**Background**

A school's technology department teaches control and wiring to pupils of 11 to 14. It wants a tabletop model parking lot with powered barriers, which pupils wire, program and then play with. The school workshop will build ten a year for its own classes and for neighbouring schools.

**Goals**

- One entry lane and one exit lane, each with a barrier that opens or shuts in at most 2 s.
- A car waiting at a barrier is noticed without being touched.
- Four parking bays; the number still free can be read from 2 m.
- A shut barrier survives a toy car pushed against it for a moment with 10 N, halfway along the barrier and in the direction of travel.
- The wiring stays in view, and pupils can change it. A lead's plug put on the wrong way round does no harm.
- Pulling out the supply stops both barriers, even while a laptop is connected.
- A worn barrier drive can be changed from above with hand tools, without turning the lot over.

**Constraints**

- Toy cars: 40 to 45 mm wide, 40 to 45 mm high, 60 to 80 mm long.
- Plan at most 450 x 450 mm, to share a desk with a laptop. Height at most 170 mm with the barriers open, to work under a shelf.
- Mass at most 700 g, so that a pupil can carry it in one hand.
- Supply: the school's 5 V, 3 A adapters with a USB-C plug. Consumption at most 10 W.
- Use: dry classrooms, on flat tables.
- Maker: a school workshop. It can't make moulds, and pupils do the assembly with hand tools.

# The design

## What the cars ask of the lanes

A barrier must hang lower than a 40 mm roof and leave room for a 45 mm car. I put the boom's axis 36.25 mm above the board; with a boom 6 mm high, its underside is at 33 mm. From the stand's foot to the boom's tip there are 68 mm of barred lane.

Both gates stand beside a middle island, with their booms reaching outward. A 400 mm square board holds them, with 10 mm beyond each tip. The electronics stand on the island, and more than 180 mm of depth stays free behind for four painted bays.

The loads are small, except one: 10 N at 50.5 mm from the axis is 505 N mm on whatever holds the boom.

## Choices at the brief's limits

| Choice | Taken | Alternative | Why it loses |
|---|---|---|---|
| Barrier's path | Lifts | Swings flat | Sweeps 101 mm of the lane where the car waits |
| Boom | One piece | Folding | Upright it reaches 12 + 36 + 101 = 149 mm, so a fold gains nothing |
| Drive | Hobby servo | Stepper motor | Needs a homing switch at each gate |
| Noticing cars | Ultrasonic, from the island | Light beam | Needs a post in the 10 mm outside the boom's tip |
| Board | 3 mm plywood, eight feet | 6 mm, four feet | Adds 0.4 x 0.4 x 0.003 m3 x 650 kg/m3 = 312 g, over 800 g in all |
| Digit's wiring | Shift register, five wires | Direct | Eight wires across the island |

## Plenty of torque, little bearing

The boom weighs 110 x 6 x 4 mm3 x 1.24 g/cm3 = 3.3 g. Its middle lies 46 mm from the axis, so it asks 0.0015 N m. An SG90 servo stalls at 0.16 N m, and I count on 0.05 N m lasting. It can turn at 500 deg/s; the controller slows it to about 67 deg/s, or 1.35 s for a right angle. Without power, the gears' friction should hold so light a boom.

The car's push is the harder case. The spline's root is 4.3 mm across with a 1.6 mm bore, a section modulus of 7.7 mm3. Alone it would see 505 / 7.7 = 66 MPa, about where acetal yields. An outer bearing would cure that with another post at each gate. Instead, a 25 mm hub disc has two heels that run 0.3 mm clear of the servo's case and land on it when a car pushes. I estimate that they halve the spline's share.

Each boom is on the side from which its cars come, so the push goes towards the servo. At the disc's edge the boom sees 10 x 38 / 16 mm3 = 24 MPa, against about 45 MPa for PLA along its beads.

The servo's own horn is keyed into the disc's back and the boom into its face. Two small screws join the three, and a hub screw clamps them on the spline. A notch in the stand lets the lower heel pass. Without it, a boom pressed down would stop on its heel 5 degrees below level; now its tip lands on the board at 19 degrees.

## Seeing across a lane

The HC-SR04 sensor reads from 20 mm. Its 16 mm cans sit 34 mm above the board, level with the upper part of a car. At both gates, the nearest car that clears the stand's foot is 21.5 mm from the cans and the board's edge is 99 mm away. With its bracket 8 mm further out, the exit's sensor would have cars at 21.5 - 8 = 13.5 mm, too near to read. A 40 mm wide car at the board's edge is at most 99 - 40 = 59 mm away, so a threshold of 75 mm reaches across both lanes and ignores what is off the board.

The sensors stand 27 to 33 mm before the booms, so a car is still under the boom when the lane reads clear. The software must wait before it lowers the boom.

## Nine millimetres under the board

Four feet stand at the corners. Four more support the thin board under the terminal board, behind the display and under each lane. The supply socket sets their height: holder 5, circuit board 1.6 and screw heads 1.7 make 8.3 mm of the 9.

## Wiring that pupils can get wrong

A plug-in Nano controller sits on a board with screw terminals. Loose wires run in view on the island, and most of those to the gates and sensors pass under the board. None crosses a moving joint.

- The 14-way plug has a blanked way, and the digit's plug has keys. A sensor's plug, turned round, meets a rib of its bracket, so the sensor can't go home. A servo's plus is its middle wire.
- A diode keeps the laptop from feeding the main rail. A 1 kilohm resistor in each signal passes at most 5 V / 1 kilohm = 5 mA.
- The peak is two servos at 0.8 A plus 0.13 A for the rest: 1.73 A, or 8.8 W at 5.1 V.
- A resettable fuse, 1.35 A hold, guards against shorts. It doesn't guard a stalled servo, so the software ends the pulses 0.1 s after each move. But pupils write software too, so each servo needs its own resettable fuse that trips on a stall; its rating and voltage drop have to be tested.

## Ten a year without moulds

| Piece | Material | Process | What it asks of the shape |
|---|---|---|---|
| Base | Plywood | Routed, top painted | Flat outline and through holes |
| Feet, 8 | MDF | Sawn from strip | Plain squares |
| Servo stands, 2 | PLA | Printed on the back, uprights on supports | Tab seats face up |
| Hub discs, 2 | PLA | Printed face down, solid | Square holes under the bridged groove |
| Booms, 2 | PLA | Printed flat, pilots drilled | Beads from root to tip |
| Sensor brackets, 2 | PLA | Printed on the plate | Can holes upright |
| Display housing | PLA | Printed face down | Open back |
| Socket holder | PLA | Printed on its glued face | Upright pilots |
| Terminal and digit boards | FR4 | Etched, drilled | Round holes for pins and screws |

## Screws from above

Fourteen T-nuts are pressed into the base from below. Their barrels stand 1 mm proud and locate what drops over them. Feet, socket and tie mounts go on while the base is upside down; after that, every screw is driven from above or from the side. The two cable ties are closed last, under the base.

Horn, disc and boom are screwed together on the bench. A servo tester sets the shut angle before the arm goes on. The spline has 18 degree steps, which the software trims out; the exit boom rests 3 degrees below level.

Each hub screw faces a sensor bracket. To change a servo, its gate is therefore lifted off first, by two screws from above. A new servo's lead is drawn under the base behind the old one, until the leads run over the island.

## Check against the brief

| Target | Verdict |
|---|---|
| Opens or shuts in 2 s | Met: the exit's 93 degrees take 1.35 s, at 69 deg/s |
| Car noticed untouched | To be tested at both gates, where the nearest car is only 21.5 - 20 = 1.5 mm beyond the sensor's least range |
| Four bays, read from 2 m | Met for the digit: 14 mm characters, readable to about 2.8 m at 1/200. Counting to be tested with the software. The bays have 400 / 4 = 100 mm each for 45 mm cars; their lines aren't in the model yet |
| 10 N push | Boom met, 24 MPa. Spline and heels to be tested |
| Wiring in view, can be changed | Partly missed: the supply's wires and most leads to the gates and sensors run under the board, and the two crimped splices can't be undone. Those leads must run over the island, and screw connectors replace the splices; the school is asked whether the supply's wires may stay below |
| Turned plugs harmless | Met with the sensors in their brackets. Missed for a loose sensor, whose plug goes on either way: its pins need a keyed collar, whose room in the bracket has to be worked out |
| Supply pulled, barriers stop | To be tested with a laptop connected: the nine signals can together pass at most 9 x 5 = 45 mA into the rail. If a boom still creeps, their resistors must be larger |
| Drive changed from above | To be tested with the lead over the island; drawing it through the board then falls away |
| Assembled with hand tools | Met: it takes screwdrivers, pliers, a crimping tool, a soldering iron and a clamp for the T-nuts |
| 450 x 450 x 170 mm | Met: 400 x 400 x 149 mm |
| 700 g | Estimated 540 to 580 g, to be weighed |
| 5 V, 10 W | Met: 8.8 W peak |

Weak spots that I accept:

- In the middle of the barred lane, 67 mm from the axis, 10 N gives 10 x 54.5 / 16 = 34 MPa in the boom and a third more on the spline and heels.
- Pushed at its tip, a boom breaks near 45 x 16 / 88.5 = 8 N.
- Pushed away from the servo, the heels don't help and the spline yields near 10 N.
- Servos differ, so the heels' gap is checked with a feeler and dressed.
- Cars lower than about 33 mm roll under the entry boom.

One I don't accept: the controller itself can be plugged in back to front. The teacher checks it until an unused pin is cut off and its way in the socket blanked.

## Hot servos and turned plugs

The model that follows still lacks the servo fuses, the sensors' collars, the controller's key and the changed wiring. All four hold up its release. The bays' lines have yet to be drawn, as have the diode, the resistors and the shift register on their boards.

design.py (build123d, millimetres) builds the pieces and their assembly, and ends with product, the parts list, where each made piece names the folder of its shop programs. Its other words: bodies: what moves as one, the first standing still; joins: how the copies of a body hold; joints: a tree, each at 0 in the pose drawn; cables: drawn only; order: each copy with the way it comes from, and how far; show: about six seconds of the product at work; in_place: wound, tied or threaded where it sits; yearly: how many are made in a year; spec: the ratings, loads, sizes and flows of such a product; drives: what moves each axis; tools: tool points with their payload. Part 1 of 2:

FILE: design.py
"""Tabletop parking lot: two servo barriers, two ultrasonic sensors and a digit that counts the free bays."""

import math

from build123d import *


# Base and feet
BASE_W, BASE_T = 400, 3
FOOT_W, FOOT_H = 40, 9
TOP = FOOT_H + BASE_T
ISLAND_HOLE_D, ISLAND_HOLE_X, ISLAND_HOLE_Y = 13, 45, -111
WIRE_HOLE_D, WIRE_HOLE_AT = 10, (55, -50)  # under the splices
M16_CLEAR, M2_CLOSE, M2_CLEAR, M25_CLEAR, PILOT_D, LEAD_IN, EDGE_BREAK = 2, 2.2, 2.4, 2.9, 1.6, 0.4, 0.3

# T-nuts, pressed into the base from below; their barrels stand proud of it and locate what is screwed down
M2_BARREL_D, M25_BARREL_D, BARREL_L, BARREL_GRIP = 3.1, 3.6, 4, 0.1
M2_RIM_D, M25_RIM_D, RIM_T = 8, 10, 0.8
M2_NUT_HOLE, M25_NUT_HOLE = (round(d - BARREL_GRIP, 1) for d in (M2_BARREL_D, M25_BARREL_D))
RECESS_PLAY, RECESS_DEPTH = 0.4, 1.3

# Flanges, alike on the stands and the housing
FLANGE_W, FLANGE_D, FLANGE_T, FLANGE_R = 11, 25, 3, 3

# SG90 servo; heights along the shaft from the bottom of the case
SERVO_L, SERVO_W, SERVO_H, SHAFT_OFFSET = 22.5, 12.5, 22.5, 5.3
TAB_SPAN, TAB_Z, TAB_T, TAB_PITCH = 32.4, 16, 2.5, 27.8
GEAR_COVER_D, GEAR_COVER_Z, SERVO_LEAD_Z = 11.8, 26.5, 4.5
OUTPUT_GEAR_D, OUTPUT_GEAR_Z, OUTPUT_GEAR_T, JOURNAL_D = 10, 23, 2.4, 5
POT_SHAFT_D, POT_SHAFT_Z, SERVO_PLAY = 1.4, 12, 0.05
SPLINE_D, SPLINE_ROOT_D, SPLINE_TEETH, SPLINE_Z, SPLINE_L = 4.8, 4.3, 20, 29.5, 2.5
SHAFT_PILOT_L = 5.5

# The servo's own single-arm horn
HORN_D, HORN_H, HORN_WEB, HORN_RECESS_D, SPLINE_GRIP = 7, 4.2, 0.9, 4.8, 0.04
ARM_L, ARM_T, ARM_ROOT_W, ARM_TIP_W = 14.5, 1.4, 5.4, 3.8
ARM_HOLE_D, ARM_HOLE_PITCH, ARM_HOLE_COUNT = 1.3, 2, 6
ARM_HOLES = [(ARM_L - k * ARM_HOLE_PITCH, 0) for k in range(ARM_HOLE_COUNT)]

# Servo stand
STAND_W, SEAT_W, SEAT_H, DECK_T, STAND_PITCH = 34, 23.2, 30, 3, 12
UPRIGHT_D, SERVO_SETBACK = 7, 1.6
TAB_Y = -FLANGE_D / 2 + SERVO_SETBACK + TAB_Z
AXIS_H = SEAT_H + SERVO_W / 2
LEAD_HOLE_AT = (-11, -18)
HEEL_NOTCH_X, HEEL_NOTCH_W, HEEL_NOTCH_D = 3, 8, 1.4  # in the deck's edge, behind the disc

# Hub disc and boom
DISC_D, DISC_T = 25, 2.6
POCKET_DEPTH, GROOVE_DEPTH, KEY_PLAY, BRIDGE_STEP = 0.8, 0.8, 0.15, 0.2
HEEL_R, HEEL_W, HEEL_PITCH, HEEL_GAP = 9.5, 2.4, 8, 0.3
HEEL_H = SPLINE_Z - SPLINE_L + HORN_H - POCKET_DEPTH - SERVO_H - HEEL_GAP
BOOM_REACH, BOOM_TAIL, BOOM_H, BOOM_T = 101, 9, 6, 4
HEAD_ROOM_D, HEAD_ROOM_DEPTH = 4.2, 1.6  # for the hub screw
ARM_SCREWS, ARM_CLEAR, ARM_PILOT_D, ARM_PILOT_L = ARM_HOLES[2::2], 1.6, 1, 3.1
BOOM_OPEN, EXIT_DROOP = 90, 3  # the exit boom rests a little below level

# HC-SR04 sensor and its bracket
SENSOR_L, SENSOR_W, PCB_T, SENSOR_HOLES = 45, 20, 1.6, (40, 16)
CAN_D, CAN_L, CAN_PITCH, CAN_PLAY = 16, 12, 26, 0.6
SENSOR_PIN_X, SENSOR_PIN_Z, SENSOR_PLUG_Z = -5.5, -8.5, -10.5
BRACKET_W, BRACKET_L, BRACKET_H, PLATE_T = 21, 47, 44, 3
FLOOR_T, RIM_H, GUSSET_T, FLOOR_HOLE_D, BRACKET_PITCH = 5, 7.4, 2.5, 14, 31
CRYSTAL_L, CRYSTAL_W, CRYSTAL_Z, CRYSTAL_PLAY = 11.4, 4.7, 7.5, 0.35  # over the base of an HC-49/S
NOTCH_W, NOTCH_R = CRYSTAL_L + 2 * CRYSTAL_PLAY, CRYSTAL_W / 2 + CRYSTAL_PLAY
NOTCH_H = SENSOR_W / 2 - CRYSTAL_Z + NOTCH_R
RIB_T, RIB_D, RIB_PITCH, WIRE_GAP_W = 2.4, 6, 15.8, 12
LEDGE_GAP, TAIL_L, RELIEF_H, RELIEF_DEPTH = 0.4, 1, 3, 1.4
SENSOR_H = BRACKET_H - SENSOR_W / 2

# Display housing, 0.56 inch digit and digit board
HOUSING_W, HOUSING_H, HOUSING_WALL, FACE_T, ARCH_R, HOUSING_PITCH = 60, 45, 2, 5, 16, 14
WINDOW_W, WINDOW_H, WINDOW_Z, PANEL_W, PANEL_X, PANEL_DEPTH = 13.5, 21, 32.5, 35, -8.5, 3
DIGIT_W, DIGIT_H, DIGIT_T, DIGIT_ROWS = 12.7, 19, 8, 15.24
SEGMENT_PITCH, SEGMENT_W, SEGMENT_LEAN = 6.4, 1.4, 8
DIGIT_X, DIGIT_Z, DIGIT_SETBACK = 19.25, 33, 4
DIGIT_BOARD_L, DIGIT_BOARD_W, DIGIT_BOARD_Z = 52, 22, 31.5
DIGIT_SCREWS, BOSS_D, BOSS_PILOT = [(22, 0), (-8.5, 0)], 5.5, 7.4
DIGIT_SOCKET_AT, XH_PITCH, XH_WAYS, XH_H, XH_FLOOR, XH_PLUG_H = (10, -6), 2.5, 5, 7, 2, 7.8  # JST XH
DIGIT_ON_BOARD = (-DIGIT_X, DIGIT_Z - DIGIT_BOARD_Z)
DIGIT_BOARD_Y = -FLANGE_D / 2 + DIGIT_SETBACK + DIGIT_T

# Terminal board
BOARD_W, BOARD_L, BOARD_R = 56, 70, 1
BOARD_SCREWS, SPACER_D, SPACER_BORE, SPACER_H = (49, 46), 6, 3.2, 3
TERMINAL_PITCH, TERMINAL_H, TERMINAL_FRONT, TERMINAL_BACK = 3.5, 9, 4.5, 3.1  # Phoenix PT 1,5
TERMINAL_ENTRY_Z, TERMINAL_DEPTH = 3, 3
FRONT_WAYS, FRONT_AT, REAR_WAYS, REAR_AT = 15, (0, -30.5), 10, (-10.25, 30.5)
PITCH, PIN_W, PIN_L, PIN_TAIL, HEADER_H = 2.54, 0.64, 6, 3, 2.5  # 0.1 inch headers
HEADER_WAYS, HEADER_AT = 14, (1, -14)
HEADER_KEY = 8  # this way has no pin, and is blanked in the plug
NANO_WAYS, NANO_ROWS, NANO_L, NANO_W, NANO_AT, NANO_SOCKET_H = 15, 15.24, 43.2, 17.8, (-2, 10), 8.5  # Arduino Nano
CAPACITOR_AT, CAPACITOR_PITCH = (16, 29), 3.5
PIN_HOLE_D, TERMINAL_HOLE_D, LEAD_HOLE_D, XH_HOLE_D = 1, 1.2, 0.8, 0.95

# Plugs, connectors and wires
PLUG_T, PLUG_L, CONTACT_W = 2.5, 14, 0.6
SENSOR_WAYS, SENSOR_KEY, SENSOR_PLUG_Y = 5, 1, -PITCH / 2  # a blanked way stands out beside the sensor's four pins
BLOCK_L, BLOCK_PITCH, BLOCK_BORE_Z, BLOCK_BORE_D, BLOCK_H = 16, 8, 4.5, 2.8, 13
BLOCK_SCREW_D, BLOCK_SCREW_L, BLOCK_THREAD_Z = 2.5, 5, 9
FERRULE_D, FERRULE_L, TWIN_L = 1.7, 7, 12
FERRULE_Z = BLOCK_BORE_Z - (BLOCK_BORE_D - FERRULE_D) / 2
SPLICE_D, SPLICE_L, SPLICE_MOUTH = 5.5, 13, 2
WIRE_D, CORE_D = 1.3, 1.1
UNDER = 5  # height of the wires beneath the base

# Supply socket, its holder, the fuse and the cable ties, under the base
INLET_W, INLET_L, INLET_LIP, INLET_SCREWS, INLET_X = 20.4, 14.2, 1, (15.24, -3.5), 140
HOLDER_W, HOLDER_L, HOLDER_H, HOLDER_FLOOR, CHANNEL_W = 22, 20, 5, 1.2, 10
FUSE_W, FUSE_T, FUSE_PITCH, FUSE_LEAD_D, FUSE_HOOK_D, FUSE_LEAD_L, FUSE_TAIL_L = 8.9, 3, 5.1, 0.5, 0.6, 11, 4
MOUNT_W, MOUNT_H, MOUNT_PLATE_T, SADDLE_W, SADDLE_T = 12.5, 3.2, 1, 4, 1
TIE_W, TIE_T, TIES_AT = 2.5, 1, [(INLET_X, 135), (ISLAND_HOLE_X, -80)]

# Where the groups stand on the base
GATE_X, ENTRY_GATE_Y, EXIT_GATE_Y = 94.5, -47.5, -105.5
ENTRY_SENSOR_AT, EXIT_SENSOR_AT = (-92, -105.5), (92, -53.5)
HOUSING_Y, BOARD_AT = -183, (-14, -36)
BLOCK_AT, BLOCK_TURN, BLOCK_TILT = (37, -83, 15.5), -20, 14
LANE_FOOT_X, LANE_FOOT_Y, FRONT_FOOT_Y = 150, -76, -155

ON_Z = (Align.CENTER, Align.CENTER, Align.MIN)
UNDER_Z = (Align.CENTER, Align.CENTER, Align.MAX)


def row(ways, pitch, at=(0, 0)):
    """Points evenly spaced along x about a centre."""
    return [(at[0] + (k - (ways - 1) / 2) * pitch, at[1]) for k in range(ways)]


def corners(length, width):
    return [(i * length / 2, j * width / 2) for j in (-1, 1) for i in (-1, 1)]


def contacts(ways, key=None):
    """The ways of a 0.1 inch row, without the one that is its key."""
    return [at for way, at in enumerate(row(ways, PITCH), 1) if way != key]


def aimed(at, way, across=(1, 0, 0)):
    """A place whose z points along way and whose x lies nearest to across."""
    z = Vector(way).normalized()
    return Location(Plane(at, x_dir=Vector(across) - z * z.dot(Vector(across)), z_dir=z))


def spot(place, *point):
    return (place * Pos(*point)).position


# Inner feet carry the thin base under the terminal board, behind the display and under each lane
FEET = [*corners(BASE_W - FOOT_W, BASE_W - FOOT_W), BOARD_AT, (0, FRONT_FOOT_Y), *row(2, 2 * LANE_FOOT_X, (0, LANE_FOOT_Y))]

# The entry gate and sensor are those of the exit, turned half round.
GATES = [Pos(-GATE_X, ENTRY_GATE_Y, TOP) * Rot(0, 0, 180), Pos(GATE_X, EXIT_GATE_Y, TOP)]
SERVOS = [gate * Pos(-SHAFT_OFFSET, TAB_Y - TAB_Z, AXIS_H) * Rot(-90, 0, 0) for gate in GATES]
OUTPUTS = [SERVOS[0], SERVOS[1] * Rot(0, 0, EXIT_DROOP)]
HORNS = [output * Pos(0, 0, SPLINE_Z - SPLINE_L) for output in OUTPUTS]
DISCS = [horn * Pos(0, 0, HORN_H - POCKET_DEPTH) for horn in HORNS]
BOOMS = [disc * Pos(0, 0, DISC_T - GROOVE_DEPTH) for disc in DISCS]
BRACKETS = [Pos(*ENTRY_SENSOR_AT, TOP) * Rot(0, 0, 180), Pos(*EXIT_SENSOR_AT, TOP)]
SENSORS = [bracket * Pos(-PLATE_T, 0, SENSOR_H) for bracket in BRACKETS]
SENSOR_SCREWS = corners(*SENSOR_HOLES)[1:3]
SENSOR_PLUGS = [sensor * aimed((SENSOR_PIN_X, SENSOR_PLUG_Y, SENSOR_PLUG_Z), (0, 0, -1), (0, 1, 0)) for sensor in SENSORS]
HOUSING = Pos(0, HOUSING_Y, TOP)
DIGIT_BOARD = HOUSING * aimed((0, DIGIT_BOARD_Y, DIGIT_BOARD_Z), (0, 1, 0), (-1, 0, 0))
DIGIT = HOUSING * aimed((DIGIT_X, DIGIT_BOARD_Y, DIGIT_Z), (0, -1, 0))
DIGIT_SOCKET = DIGIT_BOARD * Pos(*DIGIT_SOCKET_AT, PCB_T)
DIGIT_PLUG = DIGIT_SOCKET * Pos(0, 0, XH_FLOOR)
BOARD = Pos(*BOARD_AT, TOP + SPACER_H)
ON_BOARD = BOARD * Pos(0, 0, PCB_T)
REAR_TERMINAL = ON_BOARD * Pos(*REAR_AT) * Rot(0, 0, 180)
NANO_ROW_AT = [(NANO_AT[0], NANO_AT[1] + side * NANO_ROWS / 2) for side in (-1, 1)]
JUMPER_PLUG = ON_BOARD * Pos(*HEADER_AT, HEADER_H)
BLOCK = Pos(*BLOCK_AT) * Rot(0, 0, BLOCK_TURN) * Rot(0, BLOCK_TILT, 0)
BLOCK_SCREWS = corners(7, BLOCK_PITCH)
TWIN_FERRULES, FERRULES = ([BLOCK * aimed((way * BLOCK_L / 2, side * BLOCK_PITCH / 2, FERRULE_Z), (way, 0, 0), (0, 0, 1)) for side in (1, -1)] for way in (-1, 1))
SERVO_PLUGS = [aimed((-14, -87, 32), (-7, -11, -6)), aimed((1, -88, 31), (-1, -13, -7))]
PIN_PLUGS = [plug * Rot(180, 0, 0) for plug in SERVO_PLUGS]
SPLICES = [aimed((49, -52, 19), (12, 1, 3), (0, 1, 0)), aimed((56, -43, 19), (-9, -1, 8), (0, 1, 0))]
HOLDER = Pos(INLET_X, BASE_W / 2, FOOT_H) * Rot(0, 180, 0)
INLET = HOLDER * Pos(0, 0, HOLDER_H)
INLET_HOLES = row(2, INLET_SCREWS[0], (0, INLET_SCREWS[1]))
INLET_PADS = row(2, 2 * PITCH, (0, 1 - INLET_L))  # plus, ground
FUSE = INLET * Pos(*INLET_PADS[0], -WIRE_D / 2)
TIES = [Pos(*at, FOOT_H) * Rot(0, 180, 0) for at in TIES_AT]

# One of each flange's two holes takes a screw, so that the screws stand diagonally opposite.
STAND_HOLES = corners(STAND_W + FLANGE_W, STAND_PITCH)
HOUSING_HOLES = corners(HOUSING_W + FLANGE_W, HOUSING_PITCH)
BRACKET_HOLES = [(-BRACKET_W / 2, side * BRACKET_PITCH / 2) for side in (-1, 1)]
STAND_BOLTS = [spot(gate, *STAND_HOLES[k], FLANGE_T) for gate, used in zip(GATES, [(1, 2), (0, 3)]) for k in used]
HOUSING_BOLTS = [spot(HOUSING, *HOUSING_HOLES[k], FLANGE_T) for k in (1, 2)]
SMALL_BOLTS = [
    *(spot(bracket, *hole, FLOOR_T) for bracket in BRACKETS for hole in BRACKET_HOLES),
    *(spot(ON_BOARD, *hole) for hole in corners(*BOARD_SCREWS)),
]
LEAD_HOLES = [spot(gate, *LEAD_HOLE_AT) for gate in GATES]
SENSOR_WIRE_HOLES = [spot(bracket, -BRACKET_W / 2, 0) for bracket in BRACKETS]
BASE_HOLES = {
    M2_NUT_HOLE: [(p.X, p.Y) for p in HOUSING_BOLTS + SMALL_BOLTS],
    M25_NUT_HOLE: [(p.X, p.Y) for p in STAND_BOLTS],
    WIRE_HOLE_D: [WIRE_HOLE_AT, *((p.X, p.Y) for p in LEAD_HOLES)],
    ISLAND_HOLE_D: [(-ISLAND_HOLE_X, ISLAND_HOLE_Y), (ISLAND_HOLE_X, ISLAND_HOLE_Y), *((p.X, p.Y) for p in SENSOR_WIRE_HOLES)],
}


# ---------------------------------------------------------------- made pieces


def make_base():
    with BuildPart() as base:
        with BuildSketch():
            Rectangle(BASE_W, BASE_W)
            for d, places in BASE_HOLES.items():
                with Locations(*places):
                    Circle(d / 2, mode=Mode.SUBTRACT)
        extrude(amount=BASE_T)
    return base.part


def make_foot():
    with BuildPart() as foot:
        Box(FOOT_W, FOOT_W, FOOT_H, align=ON_Z)
    return foot.part


def flanges(width):
    """Plan of the two flanges beside a body of that width."""
    with BuildSketch() as plan:
        RectangleRounded(width + 2 * FLANGE_W, FLANGE_D, FLANGE_R)
        Rectangle(width, FLANGE_D, mode=Mode.SUBTRACT)
    return plan.sketch


def fixing_hole(hole_d, barrel_d, height):
    """A screw's hole with a chamfered mouth, and under it a recess that drops over the T-nut's barrel"""
    hole, recess = hole_d / 2, (barrel_d + RECESS_PLAY) / 2
    with BuildPart() as room:
        with BuildSketch(Plane.XZ):
            Polygon((0, 0), (recess + EDGE_BREAK, 0), (recess, EDGE_BREAK), (recess, RECESS_DEPTH), (hole, RECESS_DEPTH),
                    (hole, height - EDGE_BREAK), (hole + EDGE_BREAK, height), (0, height), align=None)
        revolve(axis=Axis.Z)
    return room.part


def make_servo_stand():
    """A portal on two feet; the servo lies on its deck, shaft toward +y, tabs against the uprights."""
    hole = fixing_hole(M25_CLEAR, M25_BARREL_D, FLANGE_T)
    with BuildPart() as stand:
        Box(STAND_W, FLANGE_D, SEAT_H, align=ON_Z)
        Box(SEAT_W, FLANGE_D, SEAT_H - DECK_T, align=ON_Z, mode=Mode.SUBTRACT)
        with Locations((HEEL_NOTCH_X, FLANGE_D / 2, SEAT_H)):  # the disc's lower heel passes here, so a boom that is pressed down stops with its tip on the base
            Box(HEEL_NOTCH_W, HEEL_NOTCH_D, DECK_T, align=(Align.CENTER, Align.MAX, Align.MAX), mode=Mode.SUBTRACT)
        extrude(flanges(STAND_W), amount=FLANGE_T)
        with Locations(*STAND_HOLES):
            add(hole, mode=Mode.SUBTRACT)
        with BuildSketch(Plane.XZ.offset(-TAB_Y)):
            with Locations((0, AXIS_H)):
                Rectangle(STAND_W, SERVO_W)
                Rectangle(SEAT_W, SERVO_W, mode=Mode.SUBTRACT)  # seat for an SG90 case
            with Locations(*row(2, TAB_PITCH, (0, AXIS_H))):
                Circle(PILOT_D / 2, mode=Mode.SUBTRACT)
        extrude(amount=UPRIGHT_D)
        mouth = stand.edges().filter_by(Axis.Y).group_by(Axis.Z)[-1].filter_by(lambda e: abs(e.center().X) < TAB_PITCH / 2)
        chamfer(mouth, LEAD_IN)
        pilots = stand.edges().filter_by(GeomType.CIRCLE).group_by(SortBy.RADIUS)[0]
        chamfer(pilots.group_by(Axis.Y)[-1], LEAD_IN)
    return stand.part


def horn_plan(gap=0):
    """Outline of the SG90's single-arm horn."""
    with BuildSketch() as plan:
        Circle(HORN_D / 2 + gap)
        root, tip = ARM_ROOT_W / 2 + gap, ARM_TIP_W / 2 + gap
        Polygon((0, -root), (ARM_L, -tip), (ARM_L, tip), (0, root), align=None)
        with Locations((ARM_L, 0)):
            Circle(tip)
    return plan.sketch


def make_hub_disc():
    """The pocket in the back keys the servo's horn, and the groove in the face keys the boom."""
    groove_w = BOOM_H + 2 * KEY_PLAY
    with BuildPart() as disc:
        Cylinder(DISC_D / 2, DISC_T, align=ON_Z)
        extrude(horn_plan(KEY_PLAY), amount=POCKET_DEPTH, mode=Mode.SUBTRACT)
        chamfer(disc.edges().group_by(Axis.Z)[0].sort_by(SortBy.LENGTH)[:-1], EDGE_BREAK)
        with Locations((-BOOM_TAIL - KEY_PLAY, 0, DISC_T)):
            Box(DISC_D, groove_w, GROOVE_DEPTH, align=(Align.MIN, Align.CENTER, Align.MAX), mode=Mode.SUBTRACT)
        for d, places in ((M2_CLEAR, [(0, 0)]), (ARM_CLEAR, ARM_SCREWS)):  # square, under a step, so that they print as bridges
            with Locations(*[(*at, DISC_T) for at in places]):
                Box(d, groove_w, GROOVE_DEPTH + BRIDGE_STEP, align=UNDER_Z, mode=Mode.SUBTRACT)
                Box(d, d, DISC_T, align=UNDER_Z, mode=Mode.SUBTRACT)
        with BuildSketch():  # two heels run clear of the servo's case, and bear on it when a car pushes the shut boom
            with Locations(*[(0, side * HEEL_PITCH / 2) for side in (-1, 1)]):
                Rectangle(DISC_D, HEEL_W, align=(Align.MIN, Align.CENTER))
            Circle(DISC_D / 2, mode=Mode.INTERSECT)
            Circle(HEEL_R, mode=Mode.SUBTRACT)
        extrude(amount=-HEEL_H)
        chamfer(disc.edges().group_by(Axis.Z)[0].filter_by(GeomType.LINE), LEAD_IN)
    return disc.part


def make_boom():
    with BuildPart() as boom:
        with Locations((-BOOM_TAIL, 0)):
            Box(BOOM_TAIL + BOOM_REACH, BOOM_H, BOOM_T, align=(Align.MIN, Align.CENTER, Align.MIN))
        chamfer(boom.edges().group_by(Axis.Z)[0], EDGE_BREAK)
        with Locations((0, 0, BOOM_T)):  # the hub screw lies flush and clamps boom, disc and horn on the spline
            CounterBoreHole(M2_CLEAR / 2, HEAD_ROOM_D / 2, HEAD_ROOM_DEPTH)
        with Locations(*[aimed((*at, 0), (0, 0, -1)) for at in ARM_SCREWS]):  # blind pilots for the arm screws
            CounterSinkHole(ARM_PILOT_D / 2, ARM_PILOT_D / 2 + EDGE_BREAK, ARM_PILOT_L, counter_sink_angle=90)
    return boom.part


def make_sensor_bracket():
    """The plate's outer face is x = 0 and looks across the lane."""
    ledge, rim_x = BRACKET_H - SENSOR_W - LEDGE_GAP, PLATE_T - BRACKET_W
    hole = fixing_hole(M2_CLEAR, M2_BARREL_D, FLOOR_T)
    with BuildPart() as bracket:
        with BuildSketch(Plane.XZ):
            Polygon((0, 0), (0, BRACKET_H), (-PLATE_T, BRACKET_H), (-PLATE_T, ledge), (-BRACKET_W, RIM_H), (-BRACKET_W, 0), align=None)
        extrude(amount=BRACKET_L / 2, both=True)
        with BuildSketch(Plane.XZ):  # between the gussets; the floor rises to the rim at 45 degrees
            Polygon((-PLATE_T, FLOOR_T), (-PLATE_T, ledge), (-BRACKET_W, ledge), (-BRACKET_W, RIM_H), (rim_x, RIM_H),
                    (rim_x + RIM_H - FLOOR_T, FLOOR_T), align=None)
        extrude(amount=BRACKET_L / 2 - GUSSET_T, both=True, mode=Mode.SUBTRACT)
        with BuildSketch() as ribs:  # they key the plug: turned round, it meets one, and the sensor can't go home
            with Locations(*[(-PLATE_T, SENSOR_PLUG_Y + side * RIB_PITCH / 2) for side in (-1, 1)]):
                Rectangle(RIB_D, RIB_T, align=(Align.MAX, Align.CENTER))
            chamfer(ribs.vertices().group_by(Axis.X)[0], EDGE_BREAK)
        extrude(amount=ledge)
        with BuildSketch(Plane.YZ), Locations((0, SENSOR_H)):
            with Locations(*row(2, CAN_PITCH)):  # HC-SR04 cans
                Circle((CAN_D + CAN_PLAY) / 2)
            with Locations(*SENSOR_SCREWS):  # two of its corner holes
                Circle(M16_CLEAR / 2)
            with Locations((0, SENSOR_W / 2)):  # its crystal
                RectangleRounded(NOTCH_W, 2 * NOTCH_H, NOTCH_R)
        extrude(amount=-PLATE_T, mode=Mode.SUBTRACT)
        mouths = bracket.edges().filter_by(GeomType.CIRCLE).group_by(SortBy.RADIUS)[-1].group_by(Axis.X)[0]
        chamfer(mouths, LEAD_IN)
        with Locations((-PLATE_T, 0, SENSOR_H + SENSOR_PIN_Z)):  # relief for its soldered pins
            Box(RELIEF_DEPTH, NOTCH_W, RELIEF_H, align=(Align.MIN, Align.CENTER, Align.CENTER), mode=Mode.SUBTRACT)
        with BuildSketch():
            with Locations((-BRACKET_W / 2, 0)):
                Circle(FLOOR_HOLE_D / 2)
                Rectangle(BRACKET_W / 2, WIRE_GAP_W, align=(Align.MAX, Align.CENTER))  # runs out under the rim
        extrude(amount=FLOOR_T, mode=Mode.SUBTRACT)
        with Locations(*BRACKET_HOLES):
            add(hole, mode=Mode.SUBTRACT)
        with Locations((rim_x, 0, FLOOR_T)):
            Box(RIM_H - FLOOR_T, WIRE_GAP_W, RIM_H - FLOOR_T, align=(Align.MIN, Align.CENTER, Align.MIN), mode=Mode.SUBTRACT)
    return bracket.part


def make_display_housing():
    front, hole = Plane.XZ.offset(FLANGE_D / 2), fixing_hole(M2_CLEAR, M2_BARREL_D, FLANGE_T)
    with BuildPart() as housing:
        Box(HOUSING_W, FLANGE_D, HOUSING_H, align=ON_Z)
        with Locations((0, FACE_T, 0)):  # open at the back
            Box(HOUSING_W - 2 * HOUSING_WALL, FLANGE_D, HOUSING_H - HOUSING_WALL, align=ON_Z, mode=Mode.SUBTRACT)
        extrude(flanges(HOUSING_W), amount=FLANGE_T)
        with Locations(*HOUSING_HOLES):
            add(hole, mode=Mode.SUBTRACT)
        with BuildSketch(front):
            Circle(ARCH_R)
            with Locations((DIGIT_X, WINDOW_Z)):
                Rectangle(WINDOW_W, WINDOW_H)
        extrude(amount=-FACE_T, mode=Mode.SUBTRACT)
        with BuildSketch(front):  # sunk panel for the sign
            with Locations((PANEL_X, WINDOW_Z)):
                Rectangle(PANEL_W, WINDOW_H)
        extrude(amount=-PANEL_DEPTH, mode=Mode.SUBTRACT)
        with Locations(*[aimed((-x, DIGIT_BOARD_Y, DIGIT_BOARD_Z + y), (0, 1, 0)) for x, y in DIGIT_SCREWS]):
            Cylinder(BOSS_D / 2, DIGIT_SETBACK + DIGIT_T - FACE_T, align=UNDER_Z)
            CounterSinkHole(PILOT_D / 2, PILOT_D / 2 + LEAD_IN, BOSS_PILOT, counter_sink_angle=90)
        with BuildSketch(front.offset(LEAD_IN - FACE_T)):  # leads the digit into its window
            with Locations((DIGIT_X, WINDOW_Z - LEAD_IN / 2)):
                Rectangle(WINDOW_W, WINDOW_H - LEAD_IN)
        extrude(amount=-LEAD_IN, taper=-45, mode=Mode.SUBTRACT)
    return housing.part


def make_socket_holder():
    """Two rails carry the supply socket's board; the USB-C receptacle and the wires lie between them."""
    with BuildPart() as holder:
        with BuildSketch():
            RectangleRounded(HOLDER_W, HOLDER_L, BOARD_R, align=(Align.CENTER, Align.MAX))
        extrude(amount=HOLDER_H)
        with Locations((0, 0, HOLDER_FLOOR)):
            Box(CHANNEL_W, HOLDER_L, HOLDER_H, align=(Align.CENTER, Align.MAX, Align.MIN), mode=Mode.SUBTRACT)
        with Locations(*[(*at, HOLDER_H) for at in INLET_HOLES]):
            CounterSinkHole(PILOT_D / 2, PILOT_D / 2 + LEAD_IN, counter_sink_angle=90)
    return holder.part


def bare_board(length, width, holes):
    with BuildPart() as board:
        with BuildSketch():
            RectangleRounded(length, width, BOARD_R)
            for d, places in holes:
                with Locations(*places):
                    Circle(d / 2, mode=Mode.SUBTRACT)
        extrude(amount=PCB_T)
    return board.part


def make_terminal_board():
    return bare_board(BOARD_W, BOARD_L, [
        (M2_CLOSE, corners(*BOARD_SCREWS)),
        (TERMINAL_HOLE_D, row(FRONT_WAYS, TERMINAL_PITCH, FRONT_AT) + row(REAR_WAYS, TERMINAL_PITCH, REAR_AT)),
        (PIN_HOLE_D, row(HEADER_WAYS, PITCH, HEADER_AT) + [pin for at in NANO_ROW_AT for pin in row(NANO_WAYS, PITCH, at)]),
        (LEAD_HOLE_D, row(2, CAPACITOR_PITCH, CAPACITOR_AT)),
    ])


def digit_pins(at=(0, 0)):
    return [pin for side in (-1, 1) for pin in row(5, PITCH, (at[0], at[1] + side * DIGIT_ROWS / 2))]


def make_digit_board():
    return bare_board(DIGIT_BOARD_L, DIGIT_BOARD_W, [
        (M2_CLOSE, DIGIT_SCREWS),
        (LEAD_HOLE_D, digit_pins(DIGIT_ON_BOARD)),
        (XH_HOLE_D, row(XH_WAYS, XH_PITCH, DIGIT_SOCKET_AT)),
    ])


# ---------------------------------------------------------------- bought pieces


def make_servo_case():
    """SG90: the shaft is the z axis, the motor lies toward +x."""
    with BuildPart() as case:
        with BuildSketch():
            with Locations((SHAFT_OFFSET, 0)):
                RectangleRounded(SERVO_L, SERVO_W, 0.8)
        extrude(amount=SERVO_H)
        chamfer(case.edges().group_by(Axis.Z)[0], 0.6)
        with BuildSketch(Plane.XY.offset(SERVO_LEAD_Z), Plane.XY.offset(TAB_Z - 0.6)):  # seams of the three shells
            with Locations((SHAFT_OFFSET, 0)):
                Rectangle(SERVO_L + 1, SERVO_W + 1)
                RectangleRounded(SERVO_L - 0.4, SERVO_W - 0.4, 0.6, mode=Mode.SUBTRACT)
        extrude(amount=0.3, mode=Mode.SUBTRACT)
        with BuildSketch(Plane.XY.offset(TAB_Z)):
            with Locations((SHAFT_OFFSET, 0)):
                RectangleRounded(TAB_SPAN, SERVO_W, 0.8)
            with Locations(*row(2, TAB_PITCH, (SHAFT_OFFSET, 0))):
                Circle(1.1, mode=Mode.SUBTRACT)
            with Locations(*row(2, TAB_SPAN, (SHAFT_OFFSET, 0))):
                Rectangle(TAB_SPAN - TAB_PITCH, 1.1, mode=Mode.SUBTRACT)
        extrude(amount=TAB_T)
        with BuildSketch(Plane.XY.offset(SERVO_H)):  # cover over the output gear and the gear pin
            Circle(GEAR_COVER_D / 2)
            with Locations((6, 0)):
                Circle(2.8)
        extrude(amount=GEAR_COVER_Z - SERVO_H)
        fillet(case.edges().group_by(Axis.Z)[-1], 0.4)
        with Locations((SHAFT_OFFSET, 0)), Locations(*corners(SERVO_L - 4, SERVO_W - 4)):  # case screws
            Cylinder(1.1, 1.2, align=ON_Z, mode=Mode.SUBTRACT)
            with Locations((0, 0, 0.4)):
                Cylinder(0.9, 0.8, align=ON_Z)
        with Locations((0, 0, OUTPUT_GEAR_Z - SERVO_PLAY)):
            Cylinder(OUTPUT_GEAR_D / 2 + 0.2, OUTPUT_GEAR_T + 2 * SERVO_PLAY, align=ON_Z, mode=Mode.SUBTRACT)
            Cylinder(JOURNAL_D / 2 + SERVO_PLAY, GEAR_COVER_Z, align=ON_Z, mode=Mode.SUBTRACT)
        with Locations((0, 0, POT_SHAFT_Z - 0.5)):
            Cylinder(POT_SHAFT_D / 2 + SERVO_PLAY, SERVO_H, align=ON_Z, mode=Mode.SUBTRACT)
    return case.part


def spline(grip=0):
    """Section of the SG90's 20-tooth output spline."""
    with BuildSketch() as section:
        radii = [(SPLINE_D - grip) / 2, (SPLINE_ROOT_D - grip) / 2] * SPLINE_TEETH
        angles = [math.pi * k / SPLINE_TEETH for k in range(2 * SPLINE_TEETH)]
        Polygon(*[(r * math.cos(a), r * math.sin(a)) for r, a in zip(radii, angles)], align=None)
    return section.sketch


def make_servo_output():
    """Output gear with its spline, on the potentiometer's shaft."""
    with BuildPart() as output:
        with Locations((0, 0, POT_SHAFT_Z)):
            Cylinder(POT_SHAFT_D / 2, OUTPUT_GEAR_Z - POT_SHAFT_Z, align=ON_Z)
        with Locations((0, 0, OUTPUT_GEAR_Z)):
            Cylinder(OUTPUT_GEAR_D / 2, OUTPUT_GEAR_T, align=ON_Z)
            Cylinder(JOURNAL_D / 2, GEAR_COVER_Z - OUTPUT_GEAR_Z, align=ON_Z)
        extrude(Pos(0, 0, GEAR_COVER_Z) * spline(), amount=SPLINE_Z - GEAR_COVER_Z)
        with Locations((0, 0, SPLINE_Z)):
            Hole(PILOT_D / 2, SHAFT_PILOT_L)
    return output.part


def make_servo_horn():
    with BuildPart() as horn:
        Cylinder(HORN_D / 2, HORN_H, align=ON_Z)
        extrude(Pos(0, 0, HORN_H - ARM_T) * horn_plan(), amount=ARM_T)
        extrude(spline(SPLINE_GRIP), amount=SPLINE_L, mode=Mode.SUBTRACT)
        Cone(JOURNAL_D / 2, SPLINE_ROOT_D / 2 - 0.1, LEAD_IN, align=ON_Z, mode=Mode.SUBTRACT)
        with Locations((0, 0, HORN_H)):
            CounterBoreHole(M2_CLOSE / 2, HORN_RECESS_D / 2, HORN_H - SPLINE_L - HORN_WEB)
        with Locations(*ARM_HOLES):
            Hole(ARM_HOLE_D / 2)
    return horn.part


def make_sensor_board():
    """HC-SR04: the front of the board is x = 0; chips and the angled header are on its back."""
    with BuildPart() as sensor:
        with BuildSketch(Plane.YZ):
            Rectangle(SENSOR_L, SENSOR_W)
            with Locations(*corners(*SENSOR_HOLES)):
                Circle(1, mode=Mode.SUBTRACT)
        extrude(amount=-PCB_T)
        with BuildSketch(Plane.YZ.offset(-PCB_T)):  # driver, timer and amplifier
            with Locations(*row(3, 14, (0, 1))):
                Rectangle(4, 8.7)
        extrude(amount=-1.5)
        with BuildSketch(Plane.YZ.offset(-PCB_T)):  # chip legs and small parts
            with Locations(*row(3, 14, (0, 1))), GridLocations(5, 1.27, 2, 7):
                Rectangle(1, 0.5)
            with Locations(*row(2, 14, (0, 1))), GridLocations(1, 3, 1, 5):
                Rectangle(2, 1.2)
            with Locations(*row(2, 26, (0, -7))), GridLocations(2.6, 1, 4, 1):
                Rectangle(1.2, 2)
        extrude(amount=-0.6)
        with Locations((-PCB_T, 0, SENSOR_PIN_Z)):
            Box(HEADER_H, 4 * PITCH, HEADER_H, align=(Align.MAX, Align.CENTER, Align.CENTER))
        for y, _ in row(4, PITCH):
            with Locations((SENSOR_PIN_X - PIN_W / 2, y, SENSOR_PIN_Z + PIN_W / 2)):
                Box(TAIL_L - SENSOR_PIN_X + PIN_W / 2, PIN_W, PIN_W, align=(Align.MIN, Align.CENTER, Align.MAX))
                Box(PIN_W, PIN_W, SENSOR_PIN_Z - SENSOR_PLUG_Z + PIN_L, align=(Align.MIN, Align.CENTER, Align.MAX))
    return sensor.part


def make_sensor_crystal():
    """HC-49/S: a metal cap on a wider base."""
    with BuildPart() as crystal:
        with BuildSketch(Plane.YZ):
            SlotOverall(CRYSTAL_L, CRYSTAL_W)
        extrude(amount=0.7)
        with BuildSketch(Plane.YZ):
            SlotOverall(10.2, 3.8)
        extrude(amount=3.5)
        fillet(crystal.edges().group_by(Axis.X)[-1], 0.5)
    return crystal.part


def make_sensor_can():
    """40 kHz transducer, with the mesh behind its rolled rim."""
    with BuildPart() as can:
        Cylinder(CAN_D / 2, CAN_L, align=ON_Z)
        fillet(can.edges().sort_by(Axis.Z)[-1], 0.8)
        with Locations((0, 0, CAN_L)):
            Hole(6.4, 1)
    return can.part


def make_digit_diffuser():
    """The resin that carries the light of seven segments and the point to the face."""
    lean = math.tan(math.radians(SEGMENT_LEAN))
    with BuildPart() as diffuser:
        with Locations((0, 0, DIGIT_T / 2)):
            Box(DIGIT_W - 1, DIGIT_H - 2, 1, align=ON_Z)
        with BuildSketch(Plane.XY.offset(DIGIT_T)):
            with Locations(*[(y * lean, y) for y in (-SEGMENT_PITCH, 0, SEGMENT_PITCH)]):
                SlotOverall(5.4, SEGMENT_W)
            with Locations(*[(x + y * lean, y) for x, y in corners(SEGMENT_PITCH, SEGMENT_PITCH)]):
                SlotOverall(5.4, SEGMENT_W, rotation=90 - SEGMENT_LEAN)
            with Locations((4.8, -SEGMENT_PITCH)):
                Circle(SEGMENT_W / 2)
        extrude(amount=-DIGIT_T / 2)
    return diffuser.part


def make_digit():
    diffuser = make_digit_diffuser()
    with BuildPart() as digit:
        Box(DIGIT_W, DIGIT_H, DIGIT_T, align=ON_Z)
        add(diffuser, mode=Mode.SUBTRACT)
        with Locations(*digit_pins()):
            Cylinder(0.25, PIN_TAIL, align=UNDER_Z)
    return digit.part


def make_digit_socket():
    """JST B5B-XH, with two key slots in one wall."""
    with BuildPart() as socket:
        with Locations((0, -0.5)):
            Box(14.9, 5.75, XH_H, align=ON_Z)
        with Locations((0, -0.5, XH_FLOOR)):
            Box(13.3, 4.15, XH_H, align=ON_Z, mode=Mode.SUBTRACT)
        with Locations(*[(x, 2, XH_FLOOR) for x, _ in row(2, 4 * XH_PITCH)]):
            Box(1.4, 1.5, XH_H, align=ON_Z, mode=Mode.SUBTRACT)
        with Locations(*[(x, y, -PIN_TAIL) for x, y in row(XH_WAYS, XH_PITCH)]):
            Box(PIN_W, PIN_W, PIN_TAIL + XH_H - 1, align=ON_Z)
    return socket.part


def make_digit_plug():
    """JST XHP-5."""
    with BuildPart() as plug:
        with Locations((0, -0.5)):
            Box(13.2, 4.05, XH_PLUG_H, align=ON_Z)
        with Locations(*row(2, 4 * XH_PITCH, (0, 1.8))):
            Box(1.1, 1, XH_PLUG_H, align=ON_Z)
        with Locations(*row(XH_WAYS, XH_PITCH)):
            Box(CONTACT_W, CONTACT_W, XH_H - XH_FLOOR, align=ON_Z, mode=Mode.SUBTRACT)
    return plug.part


def make_terminal(ways):
    """Screw terminal row; the wires enter from -y."""
    with BuildPart() as terminal:
        with BuildSketch(Plane.YZ):
            Polygon((-TERMINAL_FRONT, 0), (TERMINAL_BACK, 0), (TERMINAL_BACK, 6), (2.2, TERMINAL_H), (-2.6, TERMINAL_H), (-TERMINAL_FRONT, 6), align=None)
        extrude(amount=ways * TERMINAL_PITCH / 2, both=True)
        with Locations(*row(ways, TERMINAL_PITCH)):
            Cylinder(0.5, PIN_TAIL, align=UNDER_Z)
            with Locations((0, 0, TERMINAL_H)):
                Cylinder(1.4, 1, align=UNDER_Z, mode=Mode.SUBTRACT)
                Box(2.4, 0.5, 1.6, align=UNDER_Z, mode=Mode.SUBTRACT)
            with Locations((0, -TERMINAL_FRONT, TERMINAL_ENTRY_Z)):
                Box(2.5, TERMINAL_DEPTH, 3.2, align=(Align.CENTER, Align.MIN, Align.CENTER), mode=Mode.SUBTRACT)
    return terminal.part


def make_pin_header():
    with BuildPart() as header:
        Box(HEADER_WAYS * PITCH, PLUG_T, HEADER_H, align=ON_Z)
        with Locations(*[(x, y, -PIN_TAIL) for x, y in contacts(HEADER_WAYS, HEADER_KEY)]):
            Box(PIN_W, PIN_W, PIN_TAIL + HEADER_H + PIN_L, align=ON_Z)
    return header.part


def make_controller_socket():
    with BuildPart() as socket:
        Box(NANO_WAYS * PITCH, PLUG_T, NANO_SOCKET_H, align=ON_Z)
        with Locations(*row(NANO_WAYS, PITCH)):
            Box(PIN_W, 0.4, PIN_TAIL, align=UNDER_Z)
            with Locations((0, 0, NANO_SOCKET_H)):
                Box(CONTACT_W, CONTACT_W, PIN_L + 0.5, align=UNDER_Z, mode=Mode.SUBTRACT)
    return socket.part


def make_controller():
    """Arduino Nano on its two headers; the USB socket looks along +x."""
    with BuildPart() as nano:
        with Locations((0, 0, HEADER_H)):
            Box(NANO_L, NANO_W, PCB_T, align=ON_Z)
        with GridLocations(1, NANO_ROWS, 1, 2):
            Box(NANO_WAYS * PITCH, PLUG_T, HEADER_H, align=ON_Z)
        with Locations((0, 0, -PIN_L)), GridLocations(PITCH, NANO_ROWS, NANO_WAYS, 2):
            Box(PIN_W, PIN_W, PIN_L + HEADER_H + PCB_T + 1, align=ON_Z)
        with Locations((0, 0, HEADER_H + PCB_T)):
            with Locations((4, 0)):  # processor
                Box(7, 7, 1, rotation=(0, 0, 45), align=ON_Z)
            with Locations((-6, 0)):  # reset button
                Box(3.5, 6, 2, align=ON_Z)
            with Locations((NANO_L / 2 - 3, 0)):  # mini-B socket
                Box(9, 7.7, 4, align=ON_Z)
            with Locations((NANO_L / 2 - 1, 0, 0.5)):
                Box(6, 6.9, 3, align=ON_Z, mode=Mode.SUBTRACT)
    return nano.part


def make_socket_plug(ways, key=None, bevelled=False):
    """Crimp housing for 0.1 inch pins: they enter at z = 0, the wires leave at the top. A peg blanks the way key."""
    with BuildPart() as plug:
        Box(ways * PITCH - 0.1, PLUG_T, PLUG_L, align=ON_Z)
        if bevelled:
            chamfer(plug.edges().filter_by(Axis.Z).group_by(Axis.Y)[0], 0.6)
        with Locations(*contacts(ways, key)):
            Box(CONTACT_W, CONTACT_W, PIN_L + 0.5, align=ON_Z, mode=Mode.SUBTRACT)
        with BuildSketch(), Locations(*contacts(ways, key)):  # funnels lead the pins in
            Rectangle(CONTACT_W + 2 * LEAD_IN, CONTACT_W + 2 * LEAD_IN)
        extrude(amount=LEAD_IN, taper=45, mode=Mode.SUBTRACT)
        with Locations(*[(x, PLUG_T / 2, 7) for x, _ in row(ways, PITCH)]):  # latch windows
            Box(1.4, 0.8, 3, align=ON_Z, mode=Mode.SUBTRACT)
    return plug.part


def make_pin_plug():
    with BuildPart() as plug:
        Box(3 * PITCH - 0.1, PLUG_T, PLUG_L, align=ON_Z)
        with Locations(*row(3, PITCH)):
            Box(PIN_W, PIN_W, PIN_L, align=UNDER_Z)
            with Locations((0, -PLUG_T / 2, 7)):
                Box(1.4, 0.8, 3, align=ON_Z, mode=Mode.SUBTRACT)
    return plug.part


def make_twin_ferrule():
    """Two wires crimped into one pin."""
    with BuildPart() as ferrule:
        Box(2 * PITCH, PLUG_T + 0.5, TWIN_L, align=ON_Z)
        fillet(ferrule.edges().filter_by(Axis.Z), 0.6)
        Cylinder(FERRULE_D / 2, FERRULE_L, align=UNDER_Z)
    return ferrule.part


def make_ferrule():
    """Bare sleeve crimped on one wire's end, which is folded back to fill it."""
    with BuildPart() as ferrule:
        Cylinder(FERRULE_D / 2, FERRULE_L, align=UNDER_Z)
        Hole(WIRE_D / 2, FERRULE_L / 2)
    return ferrule.part


def make_power_connector():
    """Two ways of a screw connector strip; the bores run along x."""
    with BuildPart() as block:
        Box(9, BLOCK_PITCH, BLOCK_BORE_Z + 1, align=ON_Z)
        Cylinder(1, BLOCK_H, align=ON_Z, mode=Mode.SUBTRACT)
        with BuildSketch(Plane.YZ):
            with Locations(*row(2, BLOCK_PITCH, (0, BLOCK_BORE_Z))):
                RectangleRounded(5.6, 2 * BLOCK_BORE_Z, 1.5)
        extrude(amount=BLOCK_L / 2, both=True)
        with Locations(*[(x, y, BLOCK_BORE_Z) for x, y in BLOCK_SCREWS]):
            Cylinder(2.6, BLOCK_H - BLOCK_BORE_Z, align=ON_Z)
            Cylinder(BLOCK_SCREW_D / 2, BLOCK_H, align=ON_Z, mode=Mode.SUBTRACT)
            with Locations((0, 0, BLOCK_THREAD_Z - BLOCK_BORE_Z)):
                Cylinder(1.9, BLOCK_H, align=ON_Z, mode=Mode.SUBTRACT)
        with BuildSketch(Plane.YZ.offset(-BLOCK_L / 2)):
            with Locations(*row(2, BLOCK_PITCH, (0, BLOCK_BORE_Z))):
                Circle(BLOCK_BORE_D / 2)
        extrude(amount=BLOCK_L, mode=Mode.SUBTRACT)
    return block.part


def make_connector_screw():
    """Slotted pinch screw; the tip is at z = 0."""
    with BuildPart() as screw:
        Cylinder(BLOCK_SCREW_D / 2, BLOCK_SCREW_L, align=ON_Z)
        with Locations((0, 0, BLOCK_SCREW_L)):
            Cylinder(1.75, 1.6, align=ON_Z)
        with Locations((0, 0, BLOCK_SCREW_L + 0.8)):
            Box(0.6, 4, 1, align=ON_Z, mode=Mode.SUBTRACT)
    return screw.part


def make_splice():
    """Closed-end crimp for four wires, which enter at the top."""
    with BuildPart() as splice:
        with BuildSketch(Plane.XZ):
            Polygon((0, 0), (1.3, 0), (2, 0.7), (2, 5), (SPLICE_D / 2, 7), (SPLICE_D / 2, SPLICE_L), (2.2, SPLICE_L),
                    (2.2, SPLICE_L - SPLICE_MOUTH), (0, SPLICE_L - SPLICE_MOUTH), align=None)
        revolve(axis=Axis.Z)
    return splice.part


def make_supply_socket():
    """USB-C breakout: the mouth is at y = 0, the receptacle hangs under the board."""
    with BuildPart() as inlet:
        with BuildSketch():
            with Locations((0, -INLET_LIP)):
                RectangleRounded(INLET_W, INLET_L, 2, align=(Align.CENTER, Align.MAX))
            with Locations(*INLET_HOLES):
                Circle(1.25, mode=Mode.SUBTRACT)
            with Locations(*INLET_PADS):
                Circle(LEAD_HOLE_D / 2, mode=Mode.SUBTRACT)
        extrude(amount=PCB_T)
        with BuildSketch(Plane.XZ):
            with Locations((0, -1.5)):
                SlotOverall(9, 3.2)
        extrude(amount=7.4)
        with BuildSketch(Plane.XZ):
            with Locations((0, -1.5)):
                SlotOverall(8.34, 2.56)  # USB Type-C receptacle
                Rectangle(6.7, 0.7, mode=Mode.SUBTRACT)
        extrude(amount=6.2, mode=Mode.SUBTRACT)
    return inlet.part


def make_supply_fuse():
    """Radial resettable fuse with its leads bent apart and sleeved: one hooks into the socket's plus pad, one takes the red wire."""
    with BuildPart() as fuse:
        with BuildSketch(Plane.XY.offset(-FUSE_T / 2)), Locations((-FUSE_PITCH / 2, -FUSE_LEAD_L)):
            RectangleRounded(FUSE_W, FUSE_W, 1, align=(Align.CENTER, Align.MAX))
        extrude(amount=FUSE_T)
        with Locations(aimed((0, 0, 0), (0, -1, 0))):
            Cylinder(FUSE_LEAD_D / 2, FUSE_LEAD_L, align=ON_Z)
        with Locations(aimed((-FUSE_PITCH, -FUSE_LEAD_L - FUSE_W, 0), (0, -1, 0))):
            Cylinder(WIRE_D / 2, FUSE_TAIL_L, align=ON_Z)
        with Locations((0, 0, -FUSE_LEAD_D)):  # the tinned hook
            Cylinder(FUSE_HOOK_D / 2, PIN_TAIL, align=ON_Z)
    return fuse.part


def make_tie_mount():
    """The wires lie along y on the saddle, and the tie passes under it."""
    with BuildPart() as mount:
        with BuildSketch():
            RectangleRounded(MOUNT_W, MOUNT_W, 1)
        extrude(amount=MOUNT_PLATE_T)
        Box(SADDLE_W, TIE_W + 4, MOUNT_H, align=ON_Z)
        with Locations((0, 0, MOUNT_PLATE_T)):
            Box(SADDLE_W, TIE_W + 0.7, MOUNT_H - SADDLE_T - MOUNT_PLATE_T, align=ON_Z, mode=Mode.SUBTRACT)
    return mount.part


def make_cable_tie():
    """Drawn tight round the mount's saddle and two wires, with its tail cut off."""
    side, low, high = SADDLE_W / 2, MOUNT_H - SADDLE_T, MOUNT_H + WIRE_D
    with BuildPart() as tie:
        with BuildSketch(Plane.XZ):
            bundle = Polygon((-side, low), (side, low), (side, MOUNT_H), (1, high), (-1, high), (-side, MOUNT_H), align=None)
            offset(amount=TIE_T)
            add(bundle, mode=Mode.SUBTRACT)
        extrude(amount=TIE_W / 2, both=True)
        with Locations((side + TIE_T / 2, 0, low)):  # head
            Box(3.5, 4.5, 3.5, align=(Align.MIN, Align.CENTER, Align.MIN))
    return tie.part


def make_screw(d, length, head_d, head_h, point=0):
    """Pan head with a cross recess; a tapping screw has a point."""
    tip = (0.1 * d, point) if point else (0.38 * d, 0.12 * d)
    with BuildPart() as screw:
        with BuildSketch(Plane.XZ):
            with BuildLine():
                Polyline((0.3 * head_d, head_h), (0, head_h), (0, -length), (tip[0], -length), (d / 2, tip[1] - length), (d / 2, 0), (head_d / 2, 0), (head_d / 2, 0.4 * head_h))
                TangentArc((head_d / 2, 0.4 * head_h), (0.3 * head_d, head_h), tangent=(0, 1))
            make_face()
        revolve(axis=Axis.Z)
        with Locations((0, 0, head_h)), PolarLocations(0, 2, angular_range=180):
            Box(head_d / 2, d / 4, 0.6 * head_h, align=UNDER_Z, mode=Mode.SUBTRACT)
    return screw.part


def make_nut(d, flats, height):
    with BuildPart() as nut:
        with BuildSketch():
            RegularPolygon(flats / 2, 6, major_radius=False)
        extrude(amount=height)
        Hole(d / 2)
    return nut.part

def make_tee_nut(d, barrel_d, rim_d):
    """Its rim bears on the base's underside at z = 0."""
    with BuildPart() as nut:  # without the three prongs that bite into the wood and keep it from turning
        Cylinder(barrel_d / 2, BARREL_L, align=ON_Z)
        chamfer(nut.edges().sort_by(Axis.Z)[-1], 0.2)
        Cylinder(rim_d / 2, RIM_T, align=UNDER_Z)
        Hole(d / 2)
    return nut.part


def make_spacer():
    with BuildPart() as spacer:
        Cylinder(SPACER_D / 2, SPACER_H, align=ON_Z)
        Hole(SPACER_BORE / 2)  # drops over a T-nut's barrel
    return spacer.part


if __name__ == "__main__":
    foot, stand, bracket, disc, boom = make_foot(), make_servo_stand(), make_sensor_bracket(), make_hub_disc(), make_boom()
    case, output, horn, sensor, can = make_servo_case(), make_servo_output(), make_servo_horn(), make_sensor_board(), make_sensor_can()
    sensor_plug, servo_plug, pin_plug = make_socket_plug(SENSOR_WAYS, SENSOR_KEY), make_socket_plug(3, bevelled=True), make_pin_plug()
    socket, spacer, tie_mount, tie = make_controller_socket(), make_spacer(), make_tie_mount(), make_cable_tie()
    crystal, twin_ferrule, ferrule, splice = make_sensor_crystal(), make_twin_ferrule(), make_ferrule(), make_splice()
    stand_screw, stand_nut = make_screw(2.5, 6, 5, 2.1), make_tee_nut(2.5, M25_BARREL_D, M25_RIM_D)
    small_screw, housing_screw, small_nut = make_screw(2, 8, 4, 1.6), make_screw(2, 6, 4, 1.6), make_tee_nut(2, M2_BARREL_D, M2_RIM_D)
    sensor_screw, sensor_nut, pinch_screw = make_screw(1.6, 6, 3.2, 1.3), make_nut(1.6, 3.2, 1.3), make_connector_screw()
    hub_screw, socket_screw, tapping_screw = (make_screw(2, length, 3.8, 1.66, point=1.6) for length in (10, 6, 8))
    arm_screw = make_screw(1.2, 5, 2.3, 1, point=1)
    assembly = Compound(children=[
        Pos(0, 0, FOOT_H) * make_base(),  # Base-1
        *[Pos(*at) * foot for at in FEET],  # Foot
        *[place * stand for place in GATES],  # Servo stand
        *[place * case for place in SERVOS],  # Servo case
        *[place * output for place in OUTPUTS],  # Servo output
        *[place * Pos(*at, TAB_Z + TAB_T) * tapping_screw for place in SERVOS for at in row(2, TAB_PITCH, (SHAFT_OFFSET, 0))],  # Tab screw
        *[place * horn for place in HORNS],  # Servo horn
        *[place * Pos(*at, HORN_H - ARM_T) * Rot(180, 0, 0) * arm_screw for place in HORNS for at in ARM_SCREWS],  # Arm screw
        *[place * Pos(0, 0, BOOM_T - HEAD_ROOM_DEPTH) * hub_screw for place in BOOMS],  # Hub screw
        *[place * disc for place in DISCS],  # Hub disc
        *[place * boom for place in BOOMS],  # Boom
        *[place * bracket for place in BRACKETS],  # Sensor bracket
        *[place * sensor for place in SENSORS],  # Sensor board
        *[place * Pos(0, y, 0) * Rot(0, 90, 0) * can for place in SENSORS for y, _ in row(2, CAN_PITCH)],  # Sensor can
        *[place * Pos(0, 0, CRYSTAL_Z) * crystal for place in SENSORS],  # Sensor crystal
        *[place * Pos(PLATE_T, *at) * Rot(0, 90, 0) * sensor_screw for place in SENSORS for at in SENSOR_SCREWS],  # Sensor screw
        *[place * Pos(-PCB_T, *at) * Rot(0, -90, 0) * sensor_nut for place in SENSORS for at in SENSOR_SCREWS],  # Sensor nut
        *[place * sensor_plug for place in SENSOR_PLUGS],  # Sensor plug
        HOUSING * make_display_housing(),  # Display housing-1
        DIGIT_BOARD * make_digit_board(),  # Digit board-1
        DIGIT * make_digit(),  # Digit-1
        DIGIT * make_digit_diffuser(),  # Digit diffuser-1
        DIGIT_SOCKET * make_digit_socket(),  # Digit socket-1
        DIGIT_PLUG * make_digit_plug(),  # Digit plug-1
        *[DIGIT_BOARD * Pos(*at, PCB_T) * tapping_screw for at in DIGIT_SCREWS],  # Digit board screw
        BOARD * make_terminal_board(),  # Terminal board-1
        *[BOARD * Pos(*at, -SPACER_H) * spacer for at in corners(*BOARD_SCREWS)],  # Spacer
        ON_BOARD * Pos(*FRONT_AT) * make_terminal(FRONT_WAYS),  # Front terminal-1
        REAR_TERMINAL * make_terminal(REAR_WAYS),  # Rear terminal-1
        ON_BOARD * Pos(*HEADER_AT) * make_pin_header(),  # Pin header-1
        *[ON_BOARD * Pos(*at) * socket for at in NANO_ROW_AT],  # Controller socket
        ON_BOARD * Pos(*NANO_AT, NANO_SOCKET_H) * make_controller(),  # Controller-1
        JUMPER_PLUG * make_socket_plug(HEADER_WAYS, HEADER_KEY),  # Jumper plug-1
        *[place * servo_plug for place in SERVO_PLUGS],  # Servo plug
        *[place * pin_plug for place in PIN_PLUGS],  # Pin plug
        BLOCK * make_power_connector(),  # Power connector-1
        *[BLOCK * Pos(*at, FERRULE_Z + FERRULE_D / 2) * pinch_screw for at in BLOCK_SCREWS],  # Connector screw
        *[place * twin_ferrule for place in TWIN_FERRULES],  # Twin ferrule
        *[place * ferrule for place in FERRULES],  # Ferrule
        *[place * splice for place in SPLICES],  # Splice
        HOLDER * make_socket_holder(),  # Socket holder-1
        INLET * make_supply_socket(),  # Supply socket-1
        FUSE * make_supply_fuse(),  # Supply fuse-1
        *[INLET * Pos(*at, PCB_T) * socket_screw for at in INLET_HOLES],  # Socket screw
        *[place * tie_mount for place in TIES],  # Tie mount
        *[place * tie for place in TIES],  # Cable tie
        *[Pos(at) * stand_screw for at in STAND_BOLTS],  # Stand screw
        *[Pos(at.X, at.Y, FOOT_H) * stand_nut for at in STAND_BOLTS],  # Stand nut
        *[Pos(at) * housing_screw for at in HOUSING_BOLTS],  # Housing screw
        *[Pos(at) * small_screw for at in SMALL_BOLTS],  # Small screw
        *[Pos(at.X, at.Y, FOOT_H) * small_nut for at in HOUSING_BOLTS + SMALL_BOLTS],  # Small nut
    ])


# ---------------------------------------------------------------- wiring


def end(place, point, way=(0, 0, 1)):
    """Where a wire leaves a piece, and the way it points there."""
    return spot(place, *point), spot(place, *way) - place.position


def course(start, way, stop):
    """Points with the direction of the arc that runs through each and its neighbours."""
    points = [start[0], *map(Vector, way), stop[0]]
    bends = [(b - a).normalized() * (c - b).length + (c - b).normalized() * (b - a).length for a, b, c in zip(points, points[1:], points[2:])]
    return [(p, d.normalized()) for p, d in zip(points, [start[1], *bends, -stop[1]])]


def cable(colour, d, through):
    return {"d": d, "finish": f"{colour} plastic", "through": [["frame", [round(v, 2) for v in p], [round(v, 3) for v in way]] for p, way in through]}


def wire(colour, start, way, stop):
    return cable(colour, WIRE_D, course(start, way, stop))


def lead(starts, stretches, stops, pitch=CORE_D):
    """Signal, plus and ground side by side. A stretch is the way from signal to ground, then its points."""
    lies, way = zip(*[(Vector(across), point) for across, *points in stretches for point in points])
    middle = course(starts[1], way, stops[1])[1:-1]
    steps = [(a - d * d.dot(a)).normalized() * pitch for a, (_, d) in zip(lies, middle)]
    return [cable(colour, CORE_D, course(starts[k], [p + step * (k - 1) for (p, _), step in zip(middle, steps)], stops[k]))
            for k, colour in enumerate((ORANGE, RED, BROWN))]


def through(hole, dx, dy):
    """Where a wire passes a hole of the base, off its middle."""
    return hole[0] + dx, hole[1] + dy, FOOT_H + BASE_T / 2


def dipping_wire(colour, start, way, down, stop):
    """A wire that falls at the point down, and turns up in a half circle under the plug that it enters."""
    out, up = (Vector(down) - Vector(stop[0].X, stop[0].Y, down[2])) / 2, Vector(0, 0, 1)
    turns = [k * math.pi / 4 for k in range(5)]
    half = [(Vector(down) + out * (math.cos(a) - 1) - up * out.length * math.sin(a), -out.normalized() * math.sin(a) - up * math.cos(a)) for a in turns]
    return cable(colour, WIRE_D, [*course(start, way, (half[0][0], up)), *half[1:], (stop[0], up)])


RED, BLACK, ORANGE, YELLOW, GREEN, BLUE, WHITE, BROWN = "#d0281e", "#151515", "#f07020", "#e6d820", "#2f9e45", "#2a5cb8", "#f2f2ee", "#6b3a22"
LEFT_HOLE, RIGHT_HOLE = (-ISLAND_HOLE_X, ISLAND_HOLE_Y), (ISLAND_HOLE_X, ISLAND_HOLE_Y)
header = [end(JUMPER_PLUG, (*at, PLUG_L)) for at in contacts(HEADER_WAYS, HEADER_KEY)]
entry_sensor, exit_sensor = ([end(place, (*at, PLUG_L)) for at in contacts(SENSOR_WAYS, SENSOR_KEY)] for place in SENSOR_PLUGS)
display = [end(DIGIT_PLUG, (x, 0, XH_PLUG_H)) for x, _ in row(XH_WAYS, XH_PITCH)]
servo_out = [[end(place, (SHAFT_OFFSET - SERVO_L / 2, y, SERVO_LEAD_Z), (-1, 0, 0)) for y, _ in row(3, CORE_D)] for place in SERVOS]
